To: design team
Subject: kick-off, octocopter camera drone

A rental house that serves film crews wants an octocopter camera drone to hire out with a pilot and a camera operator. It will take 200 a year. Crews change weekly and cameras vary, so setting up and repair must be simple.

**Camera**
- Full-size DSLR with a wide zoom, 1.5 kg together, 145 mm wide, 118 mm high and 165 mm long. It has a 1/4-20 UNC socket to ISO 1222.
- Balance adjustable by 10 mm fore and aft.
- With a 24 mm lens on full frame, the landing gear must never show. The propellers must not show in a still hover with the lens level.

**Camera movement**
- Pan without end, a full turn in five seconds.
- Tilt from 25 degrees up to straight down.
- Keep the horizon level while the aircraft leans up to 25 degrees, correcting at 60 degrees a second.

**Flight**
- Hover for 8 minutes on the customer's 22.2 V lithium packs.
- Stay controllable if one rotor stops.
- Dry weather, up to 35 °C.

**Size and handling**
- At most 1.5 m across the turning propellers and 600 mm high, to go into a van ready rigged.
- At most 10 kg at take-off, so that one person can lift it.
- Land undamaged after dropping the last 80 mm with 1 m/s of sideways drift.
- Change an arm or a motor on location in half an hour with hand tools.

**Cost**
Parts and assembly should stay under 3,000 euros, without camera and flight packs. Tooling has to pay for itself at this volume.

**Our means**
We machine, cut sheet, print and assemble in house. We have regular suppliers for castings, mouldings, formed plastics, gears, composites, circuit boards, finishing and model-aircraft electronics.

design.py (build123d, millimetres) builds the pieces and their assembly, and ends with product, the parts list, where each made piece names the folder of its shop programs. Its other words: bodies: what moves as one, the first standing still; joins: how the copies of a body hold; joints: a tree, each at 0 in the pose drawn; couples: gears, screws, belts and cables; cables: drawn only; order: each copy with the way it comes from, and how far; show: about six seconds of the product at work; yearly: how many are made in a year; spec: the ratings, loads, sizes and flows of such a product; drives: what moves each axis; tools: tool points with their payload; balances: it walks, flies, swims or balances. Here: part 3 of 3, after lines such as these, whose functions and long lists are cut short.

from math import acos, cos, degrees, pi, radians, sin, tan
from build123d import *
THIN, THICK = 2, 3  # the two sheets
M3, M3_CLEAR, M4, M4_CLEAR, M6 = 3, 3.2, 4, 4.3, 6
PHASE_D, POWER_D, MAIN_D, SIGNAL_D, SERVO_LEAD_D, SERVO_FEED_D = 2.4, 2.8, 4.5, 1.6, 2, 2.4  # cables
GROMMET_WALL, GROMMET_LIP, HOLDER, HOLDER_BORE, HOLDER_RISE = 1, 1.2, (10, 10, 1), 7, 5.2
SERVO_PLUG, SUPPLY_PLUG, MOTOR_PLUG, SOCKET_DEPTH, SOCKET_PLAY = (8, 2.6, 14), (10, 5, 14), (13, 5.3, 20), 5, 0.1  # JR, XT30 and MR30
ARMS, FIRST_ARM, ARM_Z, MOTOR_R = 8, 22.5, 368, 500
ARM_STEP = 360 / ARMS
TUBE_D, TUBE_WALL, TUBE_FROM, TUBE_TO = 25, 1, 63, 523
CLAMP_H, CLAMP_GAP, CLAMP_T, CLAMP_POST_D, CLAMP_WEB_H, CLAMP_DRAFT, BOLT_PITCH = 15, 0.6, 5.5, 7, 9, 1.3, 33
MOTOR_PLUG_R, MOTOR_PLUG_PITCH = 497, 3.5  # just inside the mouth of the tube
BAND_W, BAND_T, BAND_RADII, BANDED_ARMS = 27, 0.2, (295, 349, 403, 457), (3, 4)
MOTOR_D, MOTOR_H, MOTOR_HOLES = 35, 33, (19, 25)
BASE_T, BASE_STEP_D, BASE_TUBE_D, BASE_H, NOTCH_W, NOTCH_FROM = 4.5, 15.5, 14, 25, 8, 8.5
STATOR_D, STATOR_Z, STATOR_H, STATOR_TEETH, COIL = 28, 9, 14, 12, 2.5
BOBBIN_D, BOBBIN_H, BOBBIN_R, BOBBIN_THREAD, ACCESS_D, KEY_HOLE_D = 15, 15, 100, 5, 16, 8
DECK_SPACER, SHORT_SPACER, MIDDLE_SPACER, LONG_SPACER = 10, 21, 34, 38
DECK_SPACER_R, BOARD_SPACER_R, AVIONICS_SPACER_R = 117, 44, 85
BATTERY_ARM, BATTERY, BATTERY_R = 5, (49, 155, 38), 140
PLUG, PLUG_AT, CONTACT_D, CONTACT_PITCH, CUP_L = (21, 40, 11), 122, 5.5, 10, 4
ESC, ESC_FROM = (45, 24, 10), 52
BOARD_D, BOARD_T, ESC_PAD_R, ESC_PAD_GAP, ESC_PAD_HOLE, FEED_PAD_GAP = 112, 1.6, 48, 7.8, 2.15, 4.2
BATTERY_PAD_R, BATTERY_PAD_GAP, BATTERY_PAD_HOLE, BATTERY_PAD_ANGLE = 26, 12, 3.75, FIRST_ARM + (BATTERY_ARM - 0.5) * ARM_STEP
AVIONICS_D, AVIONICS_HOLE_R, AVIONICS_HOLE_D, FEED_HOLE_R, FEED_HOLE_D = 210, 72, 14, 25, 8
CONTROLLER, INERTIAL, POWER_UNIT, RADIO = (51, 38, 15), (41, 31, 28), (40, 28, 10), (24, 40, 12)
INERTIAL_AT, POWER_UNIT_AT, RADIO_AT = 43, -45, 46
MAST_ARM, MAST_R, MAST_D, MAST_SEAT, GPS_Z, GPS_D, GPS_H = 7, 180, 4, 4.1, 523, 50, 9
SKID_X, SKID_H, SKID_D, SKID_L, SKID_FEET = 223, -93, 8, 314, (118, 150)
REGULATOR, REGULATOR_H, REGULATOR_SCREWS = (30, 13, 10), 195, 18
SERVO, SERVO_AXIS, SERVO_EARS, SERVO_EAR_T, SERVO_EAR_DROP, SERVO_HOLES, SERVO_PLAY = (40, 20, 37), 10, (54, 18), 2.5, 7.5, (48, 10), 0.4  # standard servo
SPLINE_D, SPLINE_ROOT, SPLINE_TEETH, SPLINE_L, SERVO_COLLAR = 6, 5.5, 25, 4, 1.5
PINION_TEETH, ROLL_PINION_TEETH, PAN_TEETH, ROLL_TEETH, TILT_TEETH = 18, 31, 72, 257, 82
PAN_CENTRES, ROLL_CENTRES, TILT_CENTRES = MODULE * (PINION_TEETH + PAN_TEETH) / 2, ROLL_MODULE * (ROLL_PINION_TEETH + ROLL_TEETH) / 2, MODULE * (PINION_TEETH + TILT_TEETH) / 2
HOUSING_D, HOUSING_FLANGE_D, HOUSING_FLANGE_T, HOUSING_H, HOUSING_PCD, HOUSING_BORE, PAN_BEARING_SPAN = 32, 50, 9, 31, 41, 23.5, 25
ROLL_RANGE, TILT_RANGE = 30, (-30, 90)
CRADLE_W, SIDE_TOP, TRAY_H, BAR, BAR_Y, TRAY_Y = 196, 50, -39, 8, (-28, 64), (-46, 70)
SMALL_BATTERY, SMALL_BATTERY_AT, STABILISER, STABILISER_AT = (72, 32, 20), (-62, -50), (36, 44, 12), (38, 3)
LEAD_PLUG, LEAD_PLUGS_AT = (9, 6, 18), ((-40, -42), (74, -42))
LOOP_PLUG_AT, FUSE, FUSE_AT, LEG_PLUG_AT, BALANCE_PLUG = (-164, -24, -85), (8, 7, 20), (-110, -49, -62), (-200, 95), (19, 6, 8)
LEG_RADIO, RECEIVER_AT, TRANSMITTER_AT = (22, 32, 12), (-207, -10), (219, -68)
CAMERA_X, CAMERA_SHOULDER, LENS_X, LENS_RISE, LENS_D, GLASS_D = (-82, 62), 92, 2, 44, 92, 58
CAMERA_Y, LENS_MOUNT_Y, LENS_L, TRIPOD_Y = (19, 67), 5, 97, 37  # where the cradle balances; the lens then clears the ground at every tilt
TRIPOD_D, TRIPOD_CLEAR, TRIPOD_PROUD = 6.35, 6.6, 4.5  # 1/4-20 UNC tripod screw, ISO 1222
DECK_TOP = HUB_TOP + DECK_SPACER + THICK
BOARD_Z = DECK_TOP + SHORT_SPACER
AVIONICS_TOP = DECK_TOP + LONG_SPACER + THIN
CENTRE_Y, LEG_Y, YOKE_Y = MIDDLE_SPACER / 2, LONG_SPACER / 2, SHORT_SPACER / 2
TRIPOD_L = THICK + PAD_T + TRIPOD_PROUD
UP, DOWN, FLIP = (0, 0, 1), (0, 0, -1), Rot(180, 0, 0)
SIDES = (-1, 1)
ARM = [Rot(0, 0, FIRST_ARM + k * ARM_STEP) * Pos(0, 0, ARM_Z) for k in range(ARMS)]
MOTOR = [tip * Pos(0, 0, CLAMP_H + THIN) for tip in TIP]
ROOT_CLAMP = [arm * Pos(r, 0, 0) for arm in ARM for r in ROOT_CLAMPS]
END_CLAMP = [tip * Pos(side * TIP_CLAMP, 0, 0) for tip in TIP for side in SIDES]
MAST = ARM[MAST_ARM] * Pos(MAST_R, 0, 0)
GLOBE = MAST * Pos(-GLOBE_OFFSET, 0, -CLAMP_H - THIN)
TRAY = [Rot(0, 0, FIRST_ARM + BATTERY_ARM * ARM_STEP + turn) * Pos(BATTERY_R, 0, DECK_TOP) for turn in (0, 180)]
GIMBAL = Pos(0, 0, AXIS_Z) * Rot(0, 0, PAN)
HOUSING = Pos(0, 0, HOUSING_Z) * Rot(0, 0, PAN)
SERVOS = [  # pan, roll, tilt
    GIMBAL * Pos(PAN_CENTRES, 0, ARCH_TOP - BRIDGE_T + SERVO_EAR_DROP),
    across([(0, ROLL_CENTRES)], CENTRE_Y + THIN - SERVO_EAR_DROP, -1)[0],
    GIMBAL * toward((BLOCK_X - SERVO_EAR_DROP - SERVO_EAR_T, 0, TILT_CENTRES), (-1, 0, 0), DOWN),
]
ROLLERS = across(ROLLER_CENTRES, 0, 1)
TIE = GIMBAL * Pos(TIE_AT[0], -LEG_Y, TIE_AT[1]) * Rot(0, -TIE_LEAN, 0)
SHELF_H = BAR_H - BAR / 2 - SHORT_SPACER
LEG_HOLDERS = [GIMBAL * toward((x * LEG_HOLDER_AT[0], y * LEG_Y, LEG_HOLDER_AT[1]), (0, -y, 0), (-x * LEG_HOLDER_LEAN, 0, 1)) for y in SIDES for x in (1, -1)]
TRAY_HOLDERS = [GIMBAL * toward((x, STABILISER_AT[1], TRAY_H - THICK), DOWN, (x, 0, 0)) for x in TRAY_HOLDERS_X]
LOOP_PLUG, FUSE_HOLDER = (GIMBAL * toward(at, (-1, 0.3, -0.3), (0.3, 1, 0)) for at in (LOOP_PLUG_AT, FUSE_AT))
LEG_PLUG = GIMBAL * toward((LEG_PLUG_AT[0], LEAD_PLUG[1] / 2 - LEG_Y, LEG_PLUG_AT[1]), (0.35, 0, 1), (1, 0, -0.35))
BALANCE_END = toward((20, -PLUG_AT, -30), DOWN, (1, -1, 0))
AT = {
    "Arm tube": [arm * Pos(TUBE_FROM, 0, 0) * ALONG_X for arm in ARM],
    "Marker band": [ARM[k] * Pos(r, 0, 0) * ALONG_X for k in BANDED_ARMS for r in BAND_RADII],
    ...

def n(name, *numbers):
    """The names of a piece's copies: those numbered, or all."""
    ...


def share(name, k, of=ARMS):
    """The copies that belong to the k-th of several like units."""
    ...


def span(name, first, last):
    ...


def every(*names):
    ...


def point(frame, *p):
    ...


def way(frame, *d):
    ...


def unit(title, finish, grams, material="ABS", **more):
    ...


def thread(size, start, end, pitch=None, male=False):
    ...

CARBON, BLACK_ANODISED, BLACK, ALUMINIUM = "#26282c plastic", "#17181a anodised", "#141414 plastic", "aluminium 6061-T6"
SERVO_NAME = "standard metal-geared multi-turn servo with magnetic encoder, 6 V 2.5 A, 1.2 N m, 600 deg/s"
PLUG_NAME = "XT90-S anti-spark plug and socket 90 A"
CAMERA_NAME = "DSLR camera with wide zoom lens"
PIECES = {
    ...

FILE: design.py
    "Plug contact": unit(PLUG_NAME, "brass C360", 5, "brass C360"),
    "Bobbin": unit("waisted rubber bobbin mount 15 x 15, 40 Shore A, M4 inside at both ends", "black rubber", 5, "rubber NR", threads=[thread(M4, [0, 0, 0], [0, 0, BOBBIN_THREAD]), thread(M4, [0, 0, BOBBIN_H], [0, 0, BOBBIN_H - BOBBIN_THREAD])]),
    "Servo case": unit(SERVO_NAME, BLACK, 56, ALUMINIUM),
    "Servo output": unit(SERVO_NAME, "stainless steel 304", 2.5, "steel C45", threads=[thread(M3, [0, 0, SERVO_COLLAR + SPLINE_L], [0, 0, SERVO_COLLAR + SPLINE_L - 8])]),
    "Servo regulator": unit("switching regulator 11.1 V to 6 V 8 A", BLACK, 14, ALUMINIUM, threads=[thread(M3, [side * REGULATOR_SCREWS / 2, 0, 0], [side * REGULATOR_SCREWS / 2, 0, 6]) for side in SIDES]),
    "Gimbal receiver": unit("2.4 GHz receiver 6 V with whip antenna", BLACK, 20),
    "Video transmitter": unit("5.8 GHz video transmitter 11.1 V 3 W with antenna", "#2a2c30 plastic", 30, ALUMINIUM),
    "Gimbal battery": unit("lithium-polymer pack 3S 11.1 V 1 Ah 20C", "#2a55a8 plastic", 90),
    "Stabiliser": unit("three-axis gimbal stabiliser with gyros and accelerometers, 6 V, servo bus 10 A", "#55585e plastic", 22),
    "Lead plug": unit("keyed two-pole video plug and socket", "#b0262c plastic", 3, "PA6"),
    "Pack plug": unit("keyed two-pole plug and socket 10 A", "#b0262c plastic", 3, "PA6"),
    "Leg plug": unit("XT30 plug and socket 15 A", "#e0b818 plastic", 3, "PA6"),
    "Pack fuse": unit("in-line fuse 7.5 A 32 V in its sleeve", BLACK, 3, "PA6"),
    "Balance plug": unit("JST XH balance plug, 7 poles", "white plastic", 1, "PA6"),
    "Cable holder": unit("self-adhesive cable holder 10 x 10 for 7 mm", BLACK, 0.4, "PA6"),
    "Cable tie": unit("cable tie 2.5 x 100", BLACK, 0.3, "PA6", flexible=True),
    "Hub grommet": unit("oval grommet 22 x 12 for 2 mm", "black rubber", 0.5, "rubber EPDM"),
    "Deck grommet": unit("oval grommet 22 x 12 for 3 mm", "black rubber", 0.6, "rubber EPDM"),
    "Signal grommet": unit("grommet 14 for 2 mm", "black rubber", 0.4, "rubber EPDM"),
    "Feed grommet": unit("grommet 8 for 2 mm", "black rubber", 0.2, "rubber EPDM"),
    "Camera body": unit(CAMERA_NAME, "#1a1a1c plastic", 860, threads=[thread(TRIPOD_D, [LENS_X, TRIPOD_Y, 0], [LENS_X, TRIPOD_Y, 8], 1.27)]),
    "Lens": unit(CAMERA_NAME, "#38383b plastic", 560),
    "Lens glass": unit(CAMERA_NAME, "#06080c paint", 80, "glass"),
    "Tripod screw": unit("camera thumb screw 1/4-20 UNC", ALUMINIUM, 8, ALUMINIUM, threads=[thread(TRIPOD_D, [0, 0, 0], [0, 0, -TRIPOD_L], 1.27, True)]),
}

ROTORS = [f"rotor {k + 1}" for k in range(ARMS)]
ROLLER_NAMES = [f"roller {k + 1}" for k in range(len(ROLLERS))]
PROPELLERS = [f"Propeller {'CW' if k % 2 else 'CCW'}-{k // 2 + 1}" for k in range(ARMS)]
PINIONS = ["Pinion-1", "Roll pinion-1", "Pinion-2"]
GEARED = ("pan", "roll", "tilt")
RATIOS = (PAN_TEETH / PINION_TEETH, ROLL_TEETH / ROLL_PINION_TEETH, TILT_TEETH / PINION_TEETH)
SERVO_RATED, SERVO_STALL, MESH_EFFICIENCY = 0.5, 1.2, 0.95

# The pack plug and the fuse hang in their leads between cradle and arch; each is listed with the nearer body
BODIES = {
    "airframe": n("Lower hub plate"),
    **{ROTORS[k]: [PROPELLERS[k], *[c for name in ("Motor bell", "Prop washer", "Prop nut") for c in share(name, k)]] for k in range(ARMS)},
    "arch": every("Pan bridge", "Pan shaft", "Pan bearing inner", "Pan sleeve", "Pan cap", "Pan cap screw", "Flange screw", "Servo bolt", "Nut strip", "Front centre plate", "Rear centre plate", "Centre screw", "Servo regulator", "Regulator screw", "Middle spacer", "Leg plate", "Lap screw", "Leg screw", "Skid", "Skid collar", "Skid foot", "Gimbal receiver", "Video transmitter", "Roller axle", "Roller bearing inner", "Roller collar", "Pack plug", "Leg plug", "Cable tie") + span("Cable holder", 1, 4) + n("Servo case", 1, 2) + span("Servo screw", 1, 4) + span("Long spacer", 5, 12),
    "yoke": every("Yoke plate", "Yoke screw", "Roll sector", "Sector screw", "Sector dowel", "Tilt block", "Stop pin", "Servo post", "Tilt bearing outer") + n("Servo case", 3) + span("Servo screw", 5, 8) + span("Short spacer", 5, 8),
    "cradle": every("Camera tray", "Tilt bearing inner", "Tilt stub", "Stub screw", "Tilt gear", "Gear screw", "Cradle side", "Cradle bar", "Bar screw", "Tray screw", "Hanger screw", "Battery shelf", "Shelf screw", "Gimbal battery", "Stabiliser", "Servo plug", "Supply plug", "Lead plug", "Pack fuse", "Camera pad", "Camera body", "Lens", "Lens glass", "Tripod screw") + n("Cable holder", 5, 6) + n("Short spacer", 9, 10),
    **{f"{axis} pinion": [PINIONS[k], *[c for name in ("Servo output", "Pinion washer", "Pinion screw") for c in n(name, k + 1)]] for k, axis in enumerate(GEARED)},
    **{name: n("Roller", k + 1) + share("Roller bearing outer", k, len(ROLLERS)) for k, name in enumerate(ROLLER_NAMES)},
}

ROOTS = len(ROOT_CLAMP)
CLAMPED = [k for _ in (ROOT_CLAMP, END_CLAMP) for k in range(ARMS) for _ in SIDES] + [MAST_ARM, MAST_ARM]
TAPED = {
    "Battery deck-1": every("Speed controller", "Battery plug", "Battery pad"),
    "Avionics deck-1": every("Flight controller", "Inertial unit", "Power unit", "Radio receiver", "Telemetry radio"),
    "Camera tray-1": every("Stabiliser", "Lead plug", "Camera pad") + n("Cable holder", 5, 6),
    "Leg plate-1": ["Cable holder-1"],
    "Leg plate-2": ["Cable holder-2", "Leg plug-1"],
    "Leg plate-3": ["Cable holder-3", "Video transmitter-1"],
    "Leg plate-4": ["Cable holder-4", "Gimbal receiver-1"],
    "Mast cap-1": ["Satellite receiver-1"],
    "Lamp plate-1": ["Status lamp-1"],
}
SEATS = (("Roller", "Roller", "Roller axle"), ("Tilt", "Tilt block", "Tilt stub"), ("Pan", "Pan housing", "Pan shaft"))
# Every screw that goes into metal takes medium thread lock; the others have lock nuts or cut their own thread.
JOINS = [
    *[[half, f"Arm tube-{arm + 1}", "clamp"] for name in ("Clamp half", "Tapped half") for half, arm in zip(n(name), CLAMPED)],  # two bolts draw each pair shut
    *[[band, f"Arm tube-{arm + 1}", "crimp"] for k, arm in enumerate(BANDED_ARMS) for band in share("Marker band", k, len(BANDED_ARMS))],  # shrunk on with hot air
    *[[dowel, host, "press"] for host, name in (("Roll sector-1", "Sector dowel"), ("Tilt block-2", "Stop pin")) for dowel in n(name)],
    *[[collar, axle, "glue"] for k, axle in enumerate(n("Roller axle")) for collar in share("Roller collar", k, len(ROLLERS))],  # retaining compound
    *[[copy, host, "press"] for kind, housing, _ in SEATS for k, host in enumerate(n(housing)) for copy in share(f"{kind} bearing outer", k, len(AT[housing]))],
    # The inner rings are a close push fit, kept in place by shoulders, collars and the pan sleeve
    *[[copy, host, "press"] for kind, _, shaft in SEATS for k, host in enumerate(n(shaft)) for copy in share(f"{kind} bearing inner", k, len(AT[shaft]))],
    *[[rubber, f"Skid-{k % 2 + 1}", "press"] for k, rubber in enumerate(every("Skid foot", "Skid collar"))],
    *[[copy, host, "glue"] for host, copies in TAPED.items() for copy in copies],  # double-sided foam tape, which peels off; a battery plug's socket is free
    *[[strap, host, "tie"] for k in range(2) for strap in share("Battery strap", k, 2) for host in (f"Flight battery-{k + 1}", "Battery deck-1")],  # hook-and-loop straps
    ["Gimbal battery-1", "Battery shelf-1", "glue"],  # a hook-and-loop pad, from which the pack is lifted for charging
    ["Cable tie-1", "Leg plate-1", "tie"],
    ["Mast-1", "Mast foot-1", "glue"],
    ["Mast-1", "Mast cap-1", "glue"],
]


def hinge(name, on, frame, axis=UP, moves=None, **more):
    return {"name": name, "type": "hinge", "on": on, "moves": moves or name, "at": point(frame, 0, 0, 0), "axis": way(frame, *axis), **more}


JOINTS = [
    *[hinge(name, "airframe", motor * Pos(0, 0, BASE_H / 2)) for name, motor in zip(ROTORS, MOTOR)],
    hinge("pan", "airframe", HOUSING * Pos(0, 0, HOUSING_H / 2), moves="arch"),
    hinge("roll", "arch", GIMBAL, (0, 1, 0), "yoke", range=[-ROLL_RANGE, ROLL_RANGE]),
    hinge("tilt", "yoke", GIMBAL, (1, 0, 0), "cradle", range=list(TILT_RANGE)),
    hinge("pan pinion", "arch", SERVOS[0]),
    hinge("roll pinion", "arch", SERVOS[1]),
    hinge("tilt pinion", "yoke", SERVOS[2]),
    *[hinge(name, "arch", roller) for name, roller in zip(ROLLER_NAMES, ROLLERS)],
]
COUPLES = [
    *[{"follows": f"{axis} pinion", "drive": axis, "ratio": ratio, "between": [pinion, gear]} for axis, ratio, pinion, gear in zip(GEARED, RATIOS, PINIONS, every("Pan gear", "Roll sector", "Tilt gear"))],
    *[{"follows": name, "drive": "roll", "friction": True, "between": [f"Roller-{k + 1}", "Yoke plate-1"]} for k, name in enumerate(ROLLER_NAMES)],
]
DRIVES = [
    *[{"joint": name, "by": [f"Stator-{k + 1}", f"Motor bell-{k + 1}"], "rated": 0.25, "peak": 0.4, "speed": 45000, "brake": False} for k, name in enumerate(ROTORS)],
    *[{"joint": axis, "by": [f"Servo case-{k + 1}", f"Servo output-{k + 1}"], "rated": round(SERVO_RATED * ratio * MESH_EFFICIENCY, 1), "peak": round(SERVO_STALL * ratio * MESH_EFFICIENCY, 1), "speed": speed, "brake": False} for k, (axis, ratio, speed) in enumerate(zip(GEARED, RATIOS, (90, 70, 130)))],
]

# Order of assembly

LEFT, RIGHT, FRONT, REAR = (way(GIMBAL, *d) for d in ((-1, 0, 0), (1, 0, 0), (0, -1, 0), (0, 1, 0)))


def put(copies, source=None, travel=30, **more):
    return {"put": [copies] if isinstance(copies, str) else copies, **({"from": list(source), "travel": travel} if source else {}), **more}


def group(name, *steps):
    return {"group": name, "steps": list(steps)}


def bearing(kind, number):
    return n(f"{kind} bearing inner", number) + n(f"{kind} bearing outer", number)


def servo_steps(k):
    out = way(SERVOS[k], *UP)
    return [put(n("Servo case", k + 1) + n("Servo output", k + 1)), put(PINIONS[k], out), put(n("Pinion washer", k + 1), out), put(n("Pinion screw", k + 1), out)]


def arm_steps(k):
    """The motor's mount is closed loosely, pushed on the tube, and tightened upright in a flat jig."""
    own, outer = lambda name: share(name, k), lambda name: share(name, ARMS + k, 2 * ARMS)
    halves, out = span("Clamp half", ROOTS + 2 * k + 1, ROOTS + 2 * k + 2), way(ARM[k], 1, 0, 0)
    bands = share("Marker band", BANDED_ARMS.index(k), len(BANDED_ARMS)) if k in BANDED_ARMS else []
    return [
        group(
            f"mount {k + 1}",
            put(own("Motor base") + own("Stator") + own("Motor bell")), put(own("Motor plate"), DOWN), put(own("Motor screw"), DOWN),
            put(outer("Tapped half"), DOWN), put(outer("Clamp screw"), UP), put(halves, DOWN), put(own("Tip bolt"), DOWN),
        ),
        group(f"arm {k + 1}", put(own("Arm tube")), *[put(band, out, 250) for band in bands], put(f"@mount {k + 1}", out, 50), put(own("Motor plug"), out, 30)),
    ]


def roller_steps(k):
    return group(ROLLER_NAMES[k], put(n("Roller", k + 1)), put(n("Roller axle", k + 1), REAR, 40), put(bearing("Roller", 2 * k + 1), FRONT), put(bearing("Roller", 2 * k + 2), REAR), put(n("Roller collar", 2 * k + 1), FRONT), put(n("Roller collar", 2 * k + 2), REAR))


GIMBAL_STEPS = [
    group("left side", put("Cradle side-1"), put("Tilt stub-1", LEFT), put(share("Stub screw", 0, 2), RIGHT)),
    group("right side", put("Cradle side-2"), put("Tilt stub-2", RIGHT), put(share("Stub screw", 1, 2), LEFT), put("Tilt gear-1", RIGHT), put(n("Gear screw"), RIGHT)),
    group("left block", put("Tilt block-1"), put(bearing("Tilt", 1), RIGHT)),
    group("tilt drive", *servo_steps(2), put("Tilt block-2", RIGHT, 40), put("Servo post-1", RIGHT, 40), put(span("Servo screw", 5, 8), LEFT), put(bearing("Tilt", 2), LEFT), put("Stop pin-1", LEFT)),
    group("sector", put("Roll sector-1"), put(n("Sector dowel"), REAR)),
    group("rear yoke", put("Yoke plate-2"), put("@sector", FRONT), put(n("Sector screw"), REAR)),

    *[roller_steps(k) for k in range(len(ROLLERS))],
    group("pan drive", *servo_steps(0)[:1], put("Pan bridge-1", UP), put(span("Servo screw", 1, 4), DOWN, 45), *servo_steps(0)[1:], put("Pan shaft-1", DOWN, 50), put(n("Flange screw"), DOWN)),
    group("front plate", put("Front centre plate-1"), put("Servo regulator-1", REAR), put(n("Regulator screw"), FRONT)),
    group(
        "pan mount",
        put("Pan housing-1"), put(bearing("Pan", 1), DOWN), put("Pan sleeve-1", UP), put(bearing("Pan", 2), UP), put("Pan gear-1", DOWN), put("Damper plate-1", UP), put(n("Housing screw"), UP),
        put(n("Bobbin"), UP), put(n("Bobbin washer"), DOWN), put(n("Lower bobbin screw"), DOWN),
    ),
    group("front right leg", put("Leg plate-1"), put("Cable holder-1", REAR), put("Cable tie-1", in_place="tied")),
    group("front left leg", put("Leg plate-2"), put(["Cable holder-2", "Leg plug-1"], REAR)),
    group(
        "yoke",
        put("Camera tray-1"), put("Camera pad-1", UP), put(n("Cradle bar"), DOWN), put(n("Tray screw"), UP), put(n("Short spacer", 9, 10), DOWN), put(n("Hanger screw"), UP),
        put("Battery shelf-1", DOWN), put(n("Shelf screw"), DOWN), put(["Stabiliser-1", *n("Cable holder", 5, 6)], DOWN),
        put(n("Servo plug", 1, 2, 3) + n("Supply plug"), RIGHT, 8), put("Servo plug-4", LEFT, 8),
        put("@left side", LEFT), put(share("Bar screw", 0, 2), LEFT), put("@right side", RIGHT), put(share("Bar screw", 1, 2), RIGHT),
        put("@left block", LEFT), put("@tilt drive", RIGHT, 40), put("@rear yoke", REAR, 120), put(span("Short spacer", 5, 8), FRONT, 60), put(share("Yoke screw", 1, 2), REAR),
        put("Yoke plate-1", FRONT, 120), put(share("Yoke screw", 0, 2), FRONT),
    ),
    # The rear half of the arch is built first, and each unit is screwed to it as it comes. The yoke is hung on the low rollers,
    # the high ones are pressed down on its rim, and the roll servo is slid into mesh last.
    put("Rear centre plate-1"), put(n("Leg plate", 3, 4), REAR), put(n("Middle spacer"), FRONT, 60), put(n("Lap screw", 8, 9, 11, 12), REAR),
    put(span("Long spacer", 5, 12), FRONT, 60), put(share("Leg screw", 1, 2), REAR),
    put("@roller 1", FRONT), put("Centre screw-11", REAR), put("@roller 2", FRONT), put("Centre screw-12", REAR),
    put("@yoke", path=[[0, 0, 3], [150 * v for v in FRONT]]),
    put("@roller 3", UP), put("Lap screw-7", REAR), put("@roller 4", UP), put("Lap screw-10", REAR),
    put(["Servo case-2", "Servo output-2"], REAR), put(n("Nut strip"), UP, 50), put(n("Servo bolt"), REAR),
    put("Roll pinion-1", path=[[5 * v for v in FRONT], [0, 0, 60]]), put("Pinion washer-2", FRONT), put("Pinion screw-2", FRONT),
    put("@pan drive", UP, 60), put(span("Centre screw", 7, 10), REAR),
    put(every("Gimbal receiver", "Video transmitter") + n("Cable holder", 3, 4), FRONT, 60), put("@front plate", FRONT), put(share("Centre screw", 0, 2), FRONT),
    put("@front right leg", FRONT), put("@front left leg", FRONT), put(share("Lap screw", 0, 2), FRONT), put(share("Leg screw", 0, 2), FRONT),
    put(n("Skid"), FRONT, SKID_L), put(n("Skid collar", 1, 2), FRONT, SKID_L / 2), put(n("Skid collar", 3, 4), REAR, SKID_L / 2),
    *[put(share("Skid foot", k, 4), REAR if k % 2 else FRONT, 60) for k in range(4)],
    put("@pan mount", UP, 40), put("Pan cap-1", UP), put("Pan cap screw-1", UP),
]
AIRFRAME_STEPS = [
    group("upper hub", put("Upper hub plate-1"), put(n("Hub grommet"), UP), put(n("Deck spacer"), UP), put(n("Hub screw"), DOWN)),
    *[s for k in range(ARMS) for s in arm_steps(k)],
    group(  # the clamps are closed loosely; the arms slide in, and are tightened in the flat jig
        "hub",
        put("Lower hub plate-1"), put(span("Tapped half", 1, ROOTS), UP), put(span("Clamp screw", 1, 2 * ROOTS), DOWN), put(span("Clamp half", 1, ROOTS), UP),
        put("@upper hub", UP), put(n("Clamp bolt"), UP), *[put(f"@arm {k + 1}", way(arm, 1, 0, 0), 80) for k, arm in enumerate(ARM)],
    ),
    put("@hub", UP), put(n("Upper bobbin screw"), UP, 60),
    group("lamp", put("Lamp plate-1"), put("Status lamp-1", DOWN)),
    group("mast", put("Mast foot-1"), put("Mast-1", UP), put("Mast cap-1", UP), put("Satellite receiver-1", UP)),
    put(n("Clamp half")[-2], UP), put("@mast", UP), put(n("Clamp half")[-1], DOWN), put("@lamp", way(MAST, 1, 0, -1)), put(n("Mast bolt"), DOWN, 45),
    put("Lamp globe-1", DOWN, 10), put(n("Globe screw"), UP, 40),
    group(  # the speed controllers' and the packs' leads are soldered to the board on the bench; all other leads are plugged
        "deck",
        put("Battery deck-1"), put(n("Deck grommet"), UP), put(span("Short spacer", 1, 4) + span("Long spacer", 1, 4), UP), put(span("Deck screw", 9, 16), DOWN), put(every("Speed controller", "Battery pad"), UP),
        *[put(share("Battery plug", k, 2) + share("Plug contact", k, 2), UP) for k in range(2)], put("Distribution board-1", UP), put(span("Deck screw", 17, 20), UP),
    ),
    put("@deck", UP), put(span("Deck screw", 1, 8), UP),
    group("avionics", put("Avionics deck-1"), put(every("Signal grommet", "Feed grommet"), UP), put(n("Dome lug"), UP), put(n("Lug screw"), DOWN), put(every("Flight controller", "Inertial unit", "Power unit", "Radio receiver", "Telemetry radio"), UP)),
    put("@avionics", UP), put(span("Deck screw", 21, 24), UP), put(n("Signal plug"), UP), put("Dome-1", UP, 60),
    *[put(screw, way(place, *UP)) for screw, place in zip(n("Dome screw"), AT["Dome screw"])],
    put(every("Camera body", "Lens", "Lens glass"), path=[[0, 0, 3], [150 * v for v in FRONT]]), put("Tripod screw-1", DOWN), put(n("Lead plug"), FRONT), put(every("Gimbal battery", "Pack fuse", "Pack plug"), FRONT, 50),
    put(n("Flight battery"), UP, 60), put(n("Battery strap"), in_place="wound"), put(n("Balance plug"), DOWN),
    put(PROPELLERS, UP), put(n("Prop washer"), UP), put(n("Prop nut"), UP),
]

# Cables
# 22.2 V rail: two 5 Ah packs (150 A each) > anti-spark plugs > 10 AWG > distribution board, 51 A in hover and 144 A at most.
#   Board > a 30 A fuse for each arm > 16 AWG > eight 40 A speed controllers > three phase leads inside each arm > 30 A motor plug > stator, 18 A at most.
#   The motor plug is drawn out of the tube's mouth to change a motor, and passes through the tube and the grommets when an arm comes off.
#   Board > 3 A fuse > power unit, which reports the voltage, so that the flight controller lands before the packs are flat.
#   The plugs are the cut-off; in flight the pilot disarms by radio. There are no brakes and no stop button.
# 5 V rail: power unit, 3 A > flight controller > inertial unit, satellite receiver, radios, status lamp, and the eight throttle leads.
# 11.1 V rail of the gimbal: 1 Ah pack (20 A) > 7.5 A fuse > 20 AWG > pack plug > leg plug > the regulator's input terminals, and from these to the video transmitter.
#   Nothing crosses the pan joint.
# 6 V rail: servo regulator, limited to 8 A > two 18 AWG wires > 15 A supply plug > stabiliser > a plug and 22 AWG lead for each of
#   the pan, roll and tilt servos (2.5 A each, with their encoders) and the gimbal receiver.
#   The stabiliser reads roll and tilt against gravity, and levels the camera when its pack is low or its signal lost. Pan is steered by rate.
# Video: camera > the two lead plugs > video transmitter.
# Signal, servo and video leads have several cores, and each is drawn as one cable

RED, WHITE, YELLOW, DARK = "#b0262c plastic", "white plastic", "#e0b818 plastic", "black rubber"
OUT, IN = (1, 0, 0), (-1, 0, 0)
AHEAD, BACK = (0, -1, 0), (0, 1, 0)


def run(frame, *stations, body="airframe"):
    return [[body, point(frame, *at), way(frame, *heading)] for at, heading in stations]


def on(body, *stations):
    return run(GIMBAL, *stations, body=body)


def cable(diameter, finish, *runs):
    return {"d": diameter, "finish": finish, "through": [station for stations in runs for station in stations]}


def into(plug, body="airframe", x=0):
    """The end of a lead at the back of its plug."""
    return run(plug, ((x, 0, SERVO_PLUG[2]), DOWN), body=body)


def arm_cables(k):
    radial = Rot(0, 0, FIRST_ARM + k * ARM_STEP)
    level, esc_end, tip = DECK_TOP + ESC[2] / 2, ESC_FROM + ESC[0], TUBE_TO + 2
    foot = ARM_Z + CLAMP_H + THIN
    notch = foot + BASE_T / 2
    bend, loop, rise = (level - ARM_Z) / 2, (notch - ARM_Z) / 2, 13.5
    phases = []
    for lane in (-1, 0, 1):
        y, pole = lane * (PHASE_D + 0.1), lane * MOTOR_PLUG_PITCH
        phases.append(cable(PHASE_D, DARK, run(
            radial, ((ESC_FROM, y, level), IN), ((ESC_FROM - 1 - bend, y, ARM_Z + bend), DOWN), ((ESC_FROM, y, ARM_Z), OUT), ((MOTOR_R / 2, y, ARM_Z), OUT), ((MOTOR_PLUG_R, pole, ARM_Z), OUT))))
        phases.append(cable(PHASE_D, DARK, run(
            radial, ((MOTOR_PLUG_R + MOTOR_PLUG[2], pole, ARM_Z), OUT), ((tip, y, ARM_Z), OUT), ((tip + loop, y, ARM_Z + loop), UP), ((tip, y, notch), IN),
            ((MOTOR_R + MOTOR_D / 2 + 1, y, notch), IN), ((MOTOR_R + STATOR_D / 2 - 3, y, foot + STATOR_Z - COIL), (-1, 0, 1.4)))))
    supply = [
        cable(POWER_D, colour, run(
            radial, ((esc_end, y, level), OUT), ((esc_end + rise, y, level + rise), UP), ((esc_end, y, level + 2 * rise), IN),
            ((ESC_PAD_R + 12, y, level + 2 * rise), IN), ((ESC_PAD_R, y, BOARD_Z + BOARD_T), (-0.3, 0, -1))))
        for y, colour in ((-ESC_PAD_GAP / 2, RED), (ESC_PAD_GAP / 2, DARK))
    ]
    throttle = cable(SIGNAL_D, WHITE, run(
        radial, ((esc_end, 10, level), OUT), ((esc_end + 12, 15, level + 10), (0, 0.4, 1)), ((esc_end - 4, 12, level + 20), (-1, -0.4, 0.1)), ((AVIONICS_HOLE_R + 10, 1, level + 21), (-1, -0.2, 0.1)),
        ((AVIONICS_HOLE_R, 0, AVIONICS_TOP), UP), ((AVIONICS_HOLE_R - 26, 0, AVIONICS_TOP + 44), IN)), into(AT["Signal plug"][k]))
    return [*phases, *supply, throttle]


def battery_cables(tray):
    """The pack's leads loop round the plug to its outer end, where a hand pulls the socket off."""
    inward = tray * Pos(-BATTERY_R, 0, 0) * Rot(0, 0, -ARM_STEP / 2)
    end, level, near, far, bend = -BATTERY[1] / 2, PLUG[2] / 2, PLUG[1] / 2 - PLUG_AT, -PLUG[1] / 2 - PLUG_AT, 3.2 * MAIN_D
    leads = []
    for side, colour in ((-1, DARK), (1, RED)):
        x, turn = side * CONTACT_PITCH / 2, bend + (side + 1) * (CONTACT_PITCH + MAIN_D + 0.5) / 4
        leads.append(cable(MAIN_D, colour, run(
            tray, ((-x - 10, end, 20), AHEAD), ((x - 2 * turn, far, level), AHEAD), ((x - turn, far - turn, level), OUT), ((x, far, level), BACK), ((x, far + CUP_L, level), BACK))))
        leads.append(cable(
            MAIN_D, colour,
            run(tray, ((x, near - CUP_L, level), BACK), ((x, near, level), BACK), ((x - turn, near + turn, level), IN), ((3 * side - 41, -63, level + 10), (-0.1, 1, 0.4))),
            run(inward, ((AVIONICS_SPACER_R - 4, 4 * side, 27), (-1, 0.1, 0.1)), ((BATTERY_PAD_R + 22, 5 * side, 31), IN), ((BATTERY_PAD_R + BATTERY_PAD_HOLE / 2, side * BATTERY_PAD_GAP / 2, SHORT_SPACER + BOARD_T), (-1, 0, -1))),
        ))
    balance = cable(SIGNAL_D, WHITE, run(tray, ((18, end, 12), AHEAD), ((20, end - 32, 0), (0, -0.6, -1))), run(tray * BALANCE_END, ((0, 0, 0), UP)))
    return [*leads, balance]


def avionics_cables():
    deck = Pos(0, 0, AVIONICS_TOP)
    x, y = CONTROLLER[0] / 2, CONTROLLER[1] / 2
    between = deck * Rot(0, 0, -ARM_STEP)
    links = (((x, 0), (RADIO_AT - RADIO[0] / 2, 0), OUT), ((-x, 0), (RADIO[0] / 2 - RADIO_AT, 0), IN), ((0, y), (0, INERTIAL_AT - INERTIAL[1] / 2), BACK), ((12, -y), (12, POWER_UNIT_AT + POWER_UNIT[1] / 2), AHEAD))
    inside = lambda side, plug: run(between, ((AVIONICS_HOLE_R + 18, 3 * side, -16), IN), ((AVIONICS_HOLE_R, 2 * side, 0), UP), ((AVIONICS_HOLE_R - 26, 2 * side, 38), IN)) + into(AT["Signal plug"][plug])
    return [
        *[cable(SERVO_LEAD_D, DARK, run(deck, ((*start, 5), heading), ((*end, 5), heading))) for start, end, heading in links],
        *[cable(SIGNAL_D, colour, run(deck, ((side, -FEED_HOLE_R, BOARD_Z + BOARD_T - AVIONICS_TOP), UP), ((side, -FEED_HOLE_R, 8), UP), ((side, -FEED_HOLE_R - 8, 17), AHEAD), ((side, POWER_UNIT_AT + 4, POWER_UNIT[2]), DOWN))) for side, colour in ((-FEED_PAD_GAP / 2, RED), (FEED_PAD_GAP / 2, DARK))],
        cable(2.6, DARK, run(MAST, ((-GPS_D / 2, 0, GPS_Z - ARM_Z + 4), IN), ((-43, 0, 138), DOWN), ((-26, 0, 92), (0.6, 0, -1)), ((-11, 0, 58), DOWN), ((-36, -12, 36), (-1, -0.7, 0))), inside(1, ARMS)),
        cable(SIGNAL_D, YELLOW, run(GLOBE, ((-3, -3, 0), (-1, -1, 1)), ((-11, -12, 8), (-0.6, -1, 1)), ((-16, -19, 24), (-0.2, -0.2, 1)), ((-32, -34, 58), (-1, -0.7, 0.3))), inside(-1, ARMS + 1)),
    ]


def held(holder, body, y=0, z=0):
    """The way through a cable holder, off its middle by y and z."""
    return run(holder, *[((x, y, HOLDER_RISE + z), OUT) for x in (-HOLDER[0] / 4, HOLDER[0] / 4)], body=body)


def end_of(plug, body, z, x=0):
    return run(plug, ((x, 0, z), UP), body=body)


def gimbal_cables():
    """Between a holder on the cradle and one on a leg, each lead hangs in a loop that is long enough for all of roll and tilt."""
    front_right, front_left, rear_right, rear_left = LEG_HOLDERS
    (left_x, plug_y), (right_x, _) = LEAD_PLUGS_AT
    (_, stab_y), (pack_x, pack_y), (radio_x, radio_h) = STABILISER_AT, SMALL_BATTERY_AT, TRANSMITTER_AT
    regulator_y, apart = REGULATOR[2] / 2 - CENTRE_Y, SERVO_LEAD_D / 2 + 0.05
    pan_plug, tilt_plug, roll_plug, receiver_plug = AT["Servo plug"]

    def from_stabiliser(plug, y, h, pole=0):
        """y and h are the lead's place in the bundle."""
        return (
            back(into(plug, "cradle", pole)) + held(TRAY_HOLDERS[0], "cradle", -y, -h)
            + on("cradle", ((103 + h, stab_y + 4 + y, -62 + h / 2), (0.6, 0.5, -1)), ((132, 32 + y, -86 + h), (1, 0.2, 0)))
        )

    def up_right_leg(plug, y, h, pole=0):
        return (
            from_stabiliser(plug, y, h, pole) + on("arch", ((188 - h, y, -44), (0.45, -0.5, 1))) + run(TIE, ((-h, HOLDER_BORE / 2 + 1 + y, 0), UP), body="arch") + held(front_right, "arch", -h, y)
            + on("arch", ((189 - h, -12 + y, 90), (-0.35, 0, 1)), ((150 - 0.7 * h, -10 + y, 140 - 0.7 * h), (-1, 0, 0.9)))
        )

    def down_to_transmitter(a, reach, end):
        return back(held(rear_right, "arch", 0, a * apart)) + on(
            "arch", ((204, 6 - 3 * a, 4), (0.25, -0.2, -1)), ((radio_x + 12, -4 * a, -26), (1, 0, -0.3)), ((reach, -4 * a, -58), DOWN), ((radio_x + LEG_RADIO[0] / 2, 12, radio_h + end), IN))

    pack = lambda y: on("cradle", ((pack_x - SMALL_BATTERY[0] / 2, pack_y + y, SHELF_H + SMALL_BATTERY[2] / 2), IN))
    supply = [
        cable(SERVO_LEAD_D, RED, pack(-2), end_of(FUSE_HOLDER, "cradle", 0)),
        cable(SERVO_LEAD_D, RED, end_of(FUSE_HOLDER, "cradle", FUSE[2]), end_of(LOOP_PLUG, "arch", 0, -2)),
        cable(SERVO_LEAD_D, DARK, pack(5), end_of(FUSE_HOLDER, "cradle", FUSE[2] / 2, FUSE[0] / 2 + 2), end_of(LOOP_PLUG, "arch", 0, 2)),
    ]
    for a, colour in ((-1, RED), (1, DARK)):
        y = a * apart
        supply += [
            cable(SERVO_LEAD_D, colour, end_of(LOOP_PLUG, "arch", LEAD_PLUG[2], 2 * a), on("arch", ((-196, -8 + y, -72), UP), ((-198, -12 + y, 4), UP)), held(front_left, "arch", 0, y), end_of(LEG_PLUG, "arch", 0, 2 * a)),
            cable(SERVO_LEAD_D, colour, end_of(LEG_PLUG, "arch", LEAD_PLUG[2], 2 * a), on(
                "arch", ((-172, y - 12, 156), (1, 0, 0.9)), ((-110, y - 12, 183), (1, 0, 0.15)), ((-REGULATOR[0] / 2, regulator_y + y, REGULATOR_H), OUT))),
        ]
    servo_end = SERVO[0] - SERVO_AXIS
    return [
        *supply,
        *[
            cable(SERVO_FEED_D, colour, up_right_leg(AT["Supply plug"][0], -1.7, h, 2 * h), on("arch", ((100, -13.5, 187 - h), (-1, 0, 0.2)), ((REGULATOR[0] / 2, -13.5, REGULATOR_H - h), IN)))
            for h, colour in ((-1.25, RED), (1.25, DARK))
        ],
        cable(SERVO_LEAD_D, RED, up_right_leg(pan_plug, 0.6, -2.2), on("arch", ((PAN_CENTRES + servo_end, -4, 184), IN))),
        cable(SERVO_LEAD_D, WHITE, up_right_leg(roll_plug, 1.9, 0), on("arch", ((126, 20, 151), (-0.5, 1, 0.2)), ((80, 42, 176), (-1, 0.1, 0.1)), ((servo_end, 42, ROLL_CENTRES), IN))),
        cable(SERVO_LEAD_D, WHITE, from_stabiliser(tilt_plug, 0.6, 2.2), on("yoke", ((160, 12, -34), (0, -0.4, 1)), ((143, 0, TILT_CENTRES - servo_end), UP))),
        cable(
            SIGNAL_D, DARK, back(into(receiver_plug, "cradle")), held(TRAY_HOLDERS[1], "cradle"), on("cradle", ((-88, 20, -70), (-1, 0.6, -1)), ((-138, 50, -98), IN)),
            on("arch", ((-180, 16, -48), (0, -0.3, 1)), ((-178, 14, 56), UP), ((-186, 14, 70), IN)), back(held(rear_left, "arch")), on("arch", ((RECEIVER_AT[0] + 2, 13, RECEIVER_AT[1] + LEG_RADIO[1] / 2), DOWN))),
        cable(SERVO_LEAD_D, DARK, on(
            "arch", ((-REGULATOR[0] / 2, regulator_y, REGULATOR_H - 4), IN), ((-23, regulator_y, 183), DOWN), ((-15, regulator_y, 175), OUT), ((70, -13, 177), OUT), ((104, -8, 175), (1, 0.3, -0.3)),
            ((150, 8, 144), (1, 0.2, -1)), ((188, 15, 90), (0.35, 0, -1))), down_to_transmitter(-1, 266, -10)),
        cable(SERVO_LEAD_D, DARK, on(
            "cradle", ((CAMERA_X[1], TRIPOD_Y, -8), OUT), ((82, 12, -14), AHEAD), ((68, -16, -32), (-1, -0.3, -0.3)), ((36, -20, -37), IN), ((-14, -30, -36), (-1, -0.6, 0)), ((left_x + LEAD_PLUG[0] / 2, plug_y, -33), IN))),
        cable(2.6, WHITE, on("cradle", ((left_x, plug_y - LEAD_PLUG[1] / 2, TRAY_H + 6), AHEAD), ((left_x + 12, -72, -58), (1, -0.2, -0.3)), ((18, -66, -46), (1, 0.1, 0.4)), ((58, -52, -12), (1, 0.3, 0.4)), ((right_x, plug_y, TRAY_H + LEAD_PLUG[2]), DOWN))),
        cable(
            SERVO_LEAD_D, DARK, on("cradle", ((right_x, plug_y - LEAD_PLUG[1] / 2, TRAY_H + 6), AHEAD), ((right_x + 18, -60, -62), (0.6, 0.1, -1)), ((120, -48, -78), (1, 0.4, 0))),
            on("arch", ((192, -28, -45), (1, 0.1, 0.8)), ((226, -25, 10), (0, 0.1, 1)), ((214, -2, 66), (-0.6, 0.5, 0.6)), ((198, 10, 71), (-1, 0.5, -0.7))), down_to_transmitter(1, 254, -4)),
    ]


def back(stations):
    return [[body, at, [-v for v in heading]] for body, at, heading in stations[::-1]]


CABLES = [*[c for k in range(ARMS) for c in arm_cables(k)], *[c for tray in TRAY for c in battery_cables(tray)], *avionics_cables(), *gimbal_cables()]

SPIN = 2400
SHOTS = ({"tilt": -25}, {"roll": 22, "tilt": 0}, {"roll": -15}, {"roll": 0}, {"tilt": 85}, {"tilt": 0})
product = {
    "name": "Octocopter camera drone",
    "yearly": 200,
    "pieces": PIECES,
    "bodies": BODIES,
    "joins": JOINS,
    "joints": JOINTS,
    "couples": COUPLES,
    "drives": DRIVES,
    "tools": [{"on": "Camera tray-1", "at": point(GIMBAL, 0, 0, 0), "payload_kg": 1.5}],
    "balances": True,
    "cables": CABLES,
    "order": GIMBAL_STEPS + AIRFRAME_STEPS,
    "show": [
        {"move": {**{name: (-1) ** k * SPIN * beat for k, name in enumerate(ROTORS)}, "pan": 360 * beat / len(SHOTS), **shot}, "seconds": 1, "steady": True}
        for beat, shot in enumerate(SHOTS, 1)
    ],
    "spec": {"grams": 7700, "volts": 22.2},  # the take-off mass is an estimate
}
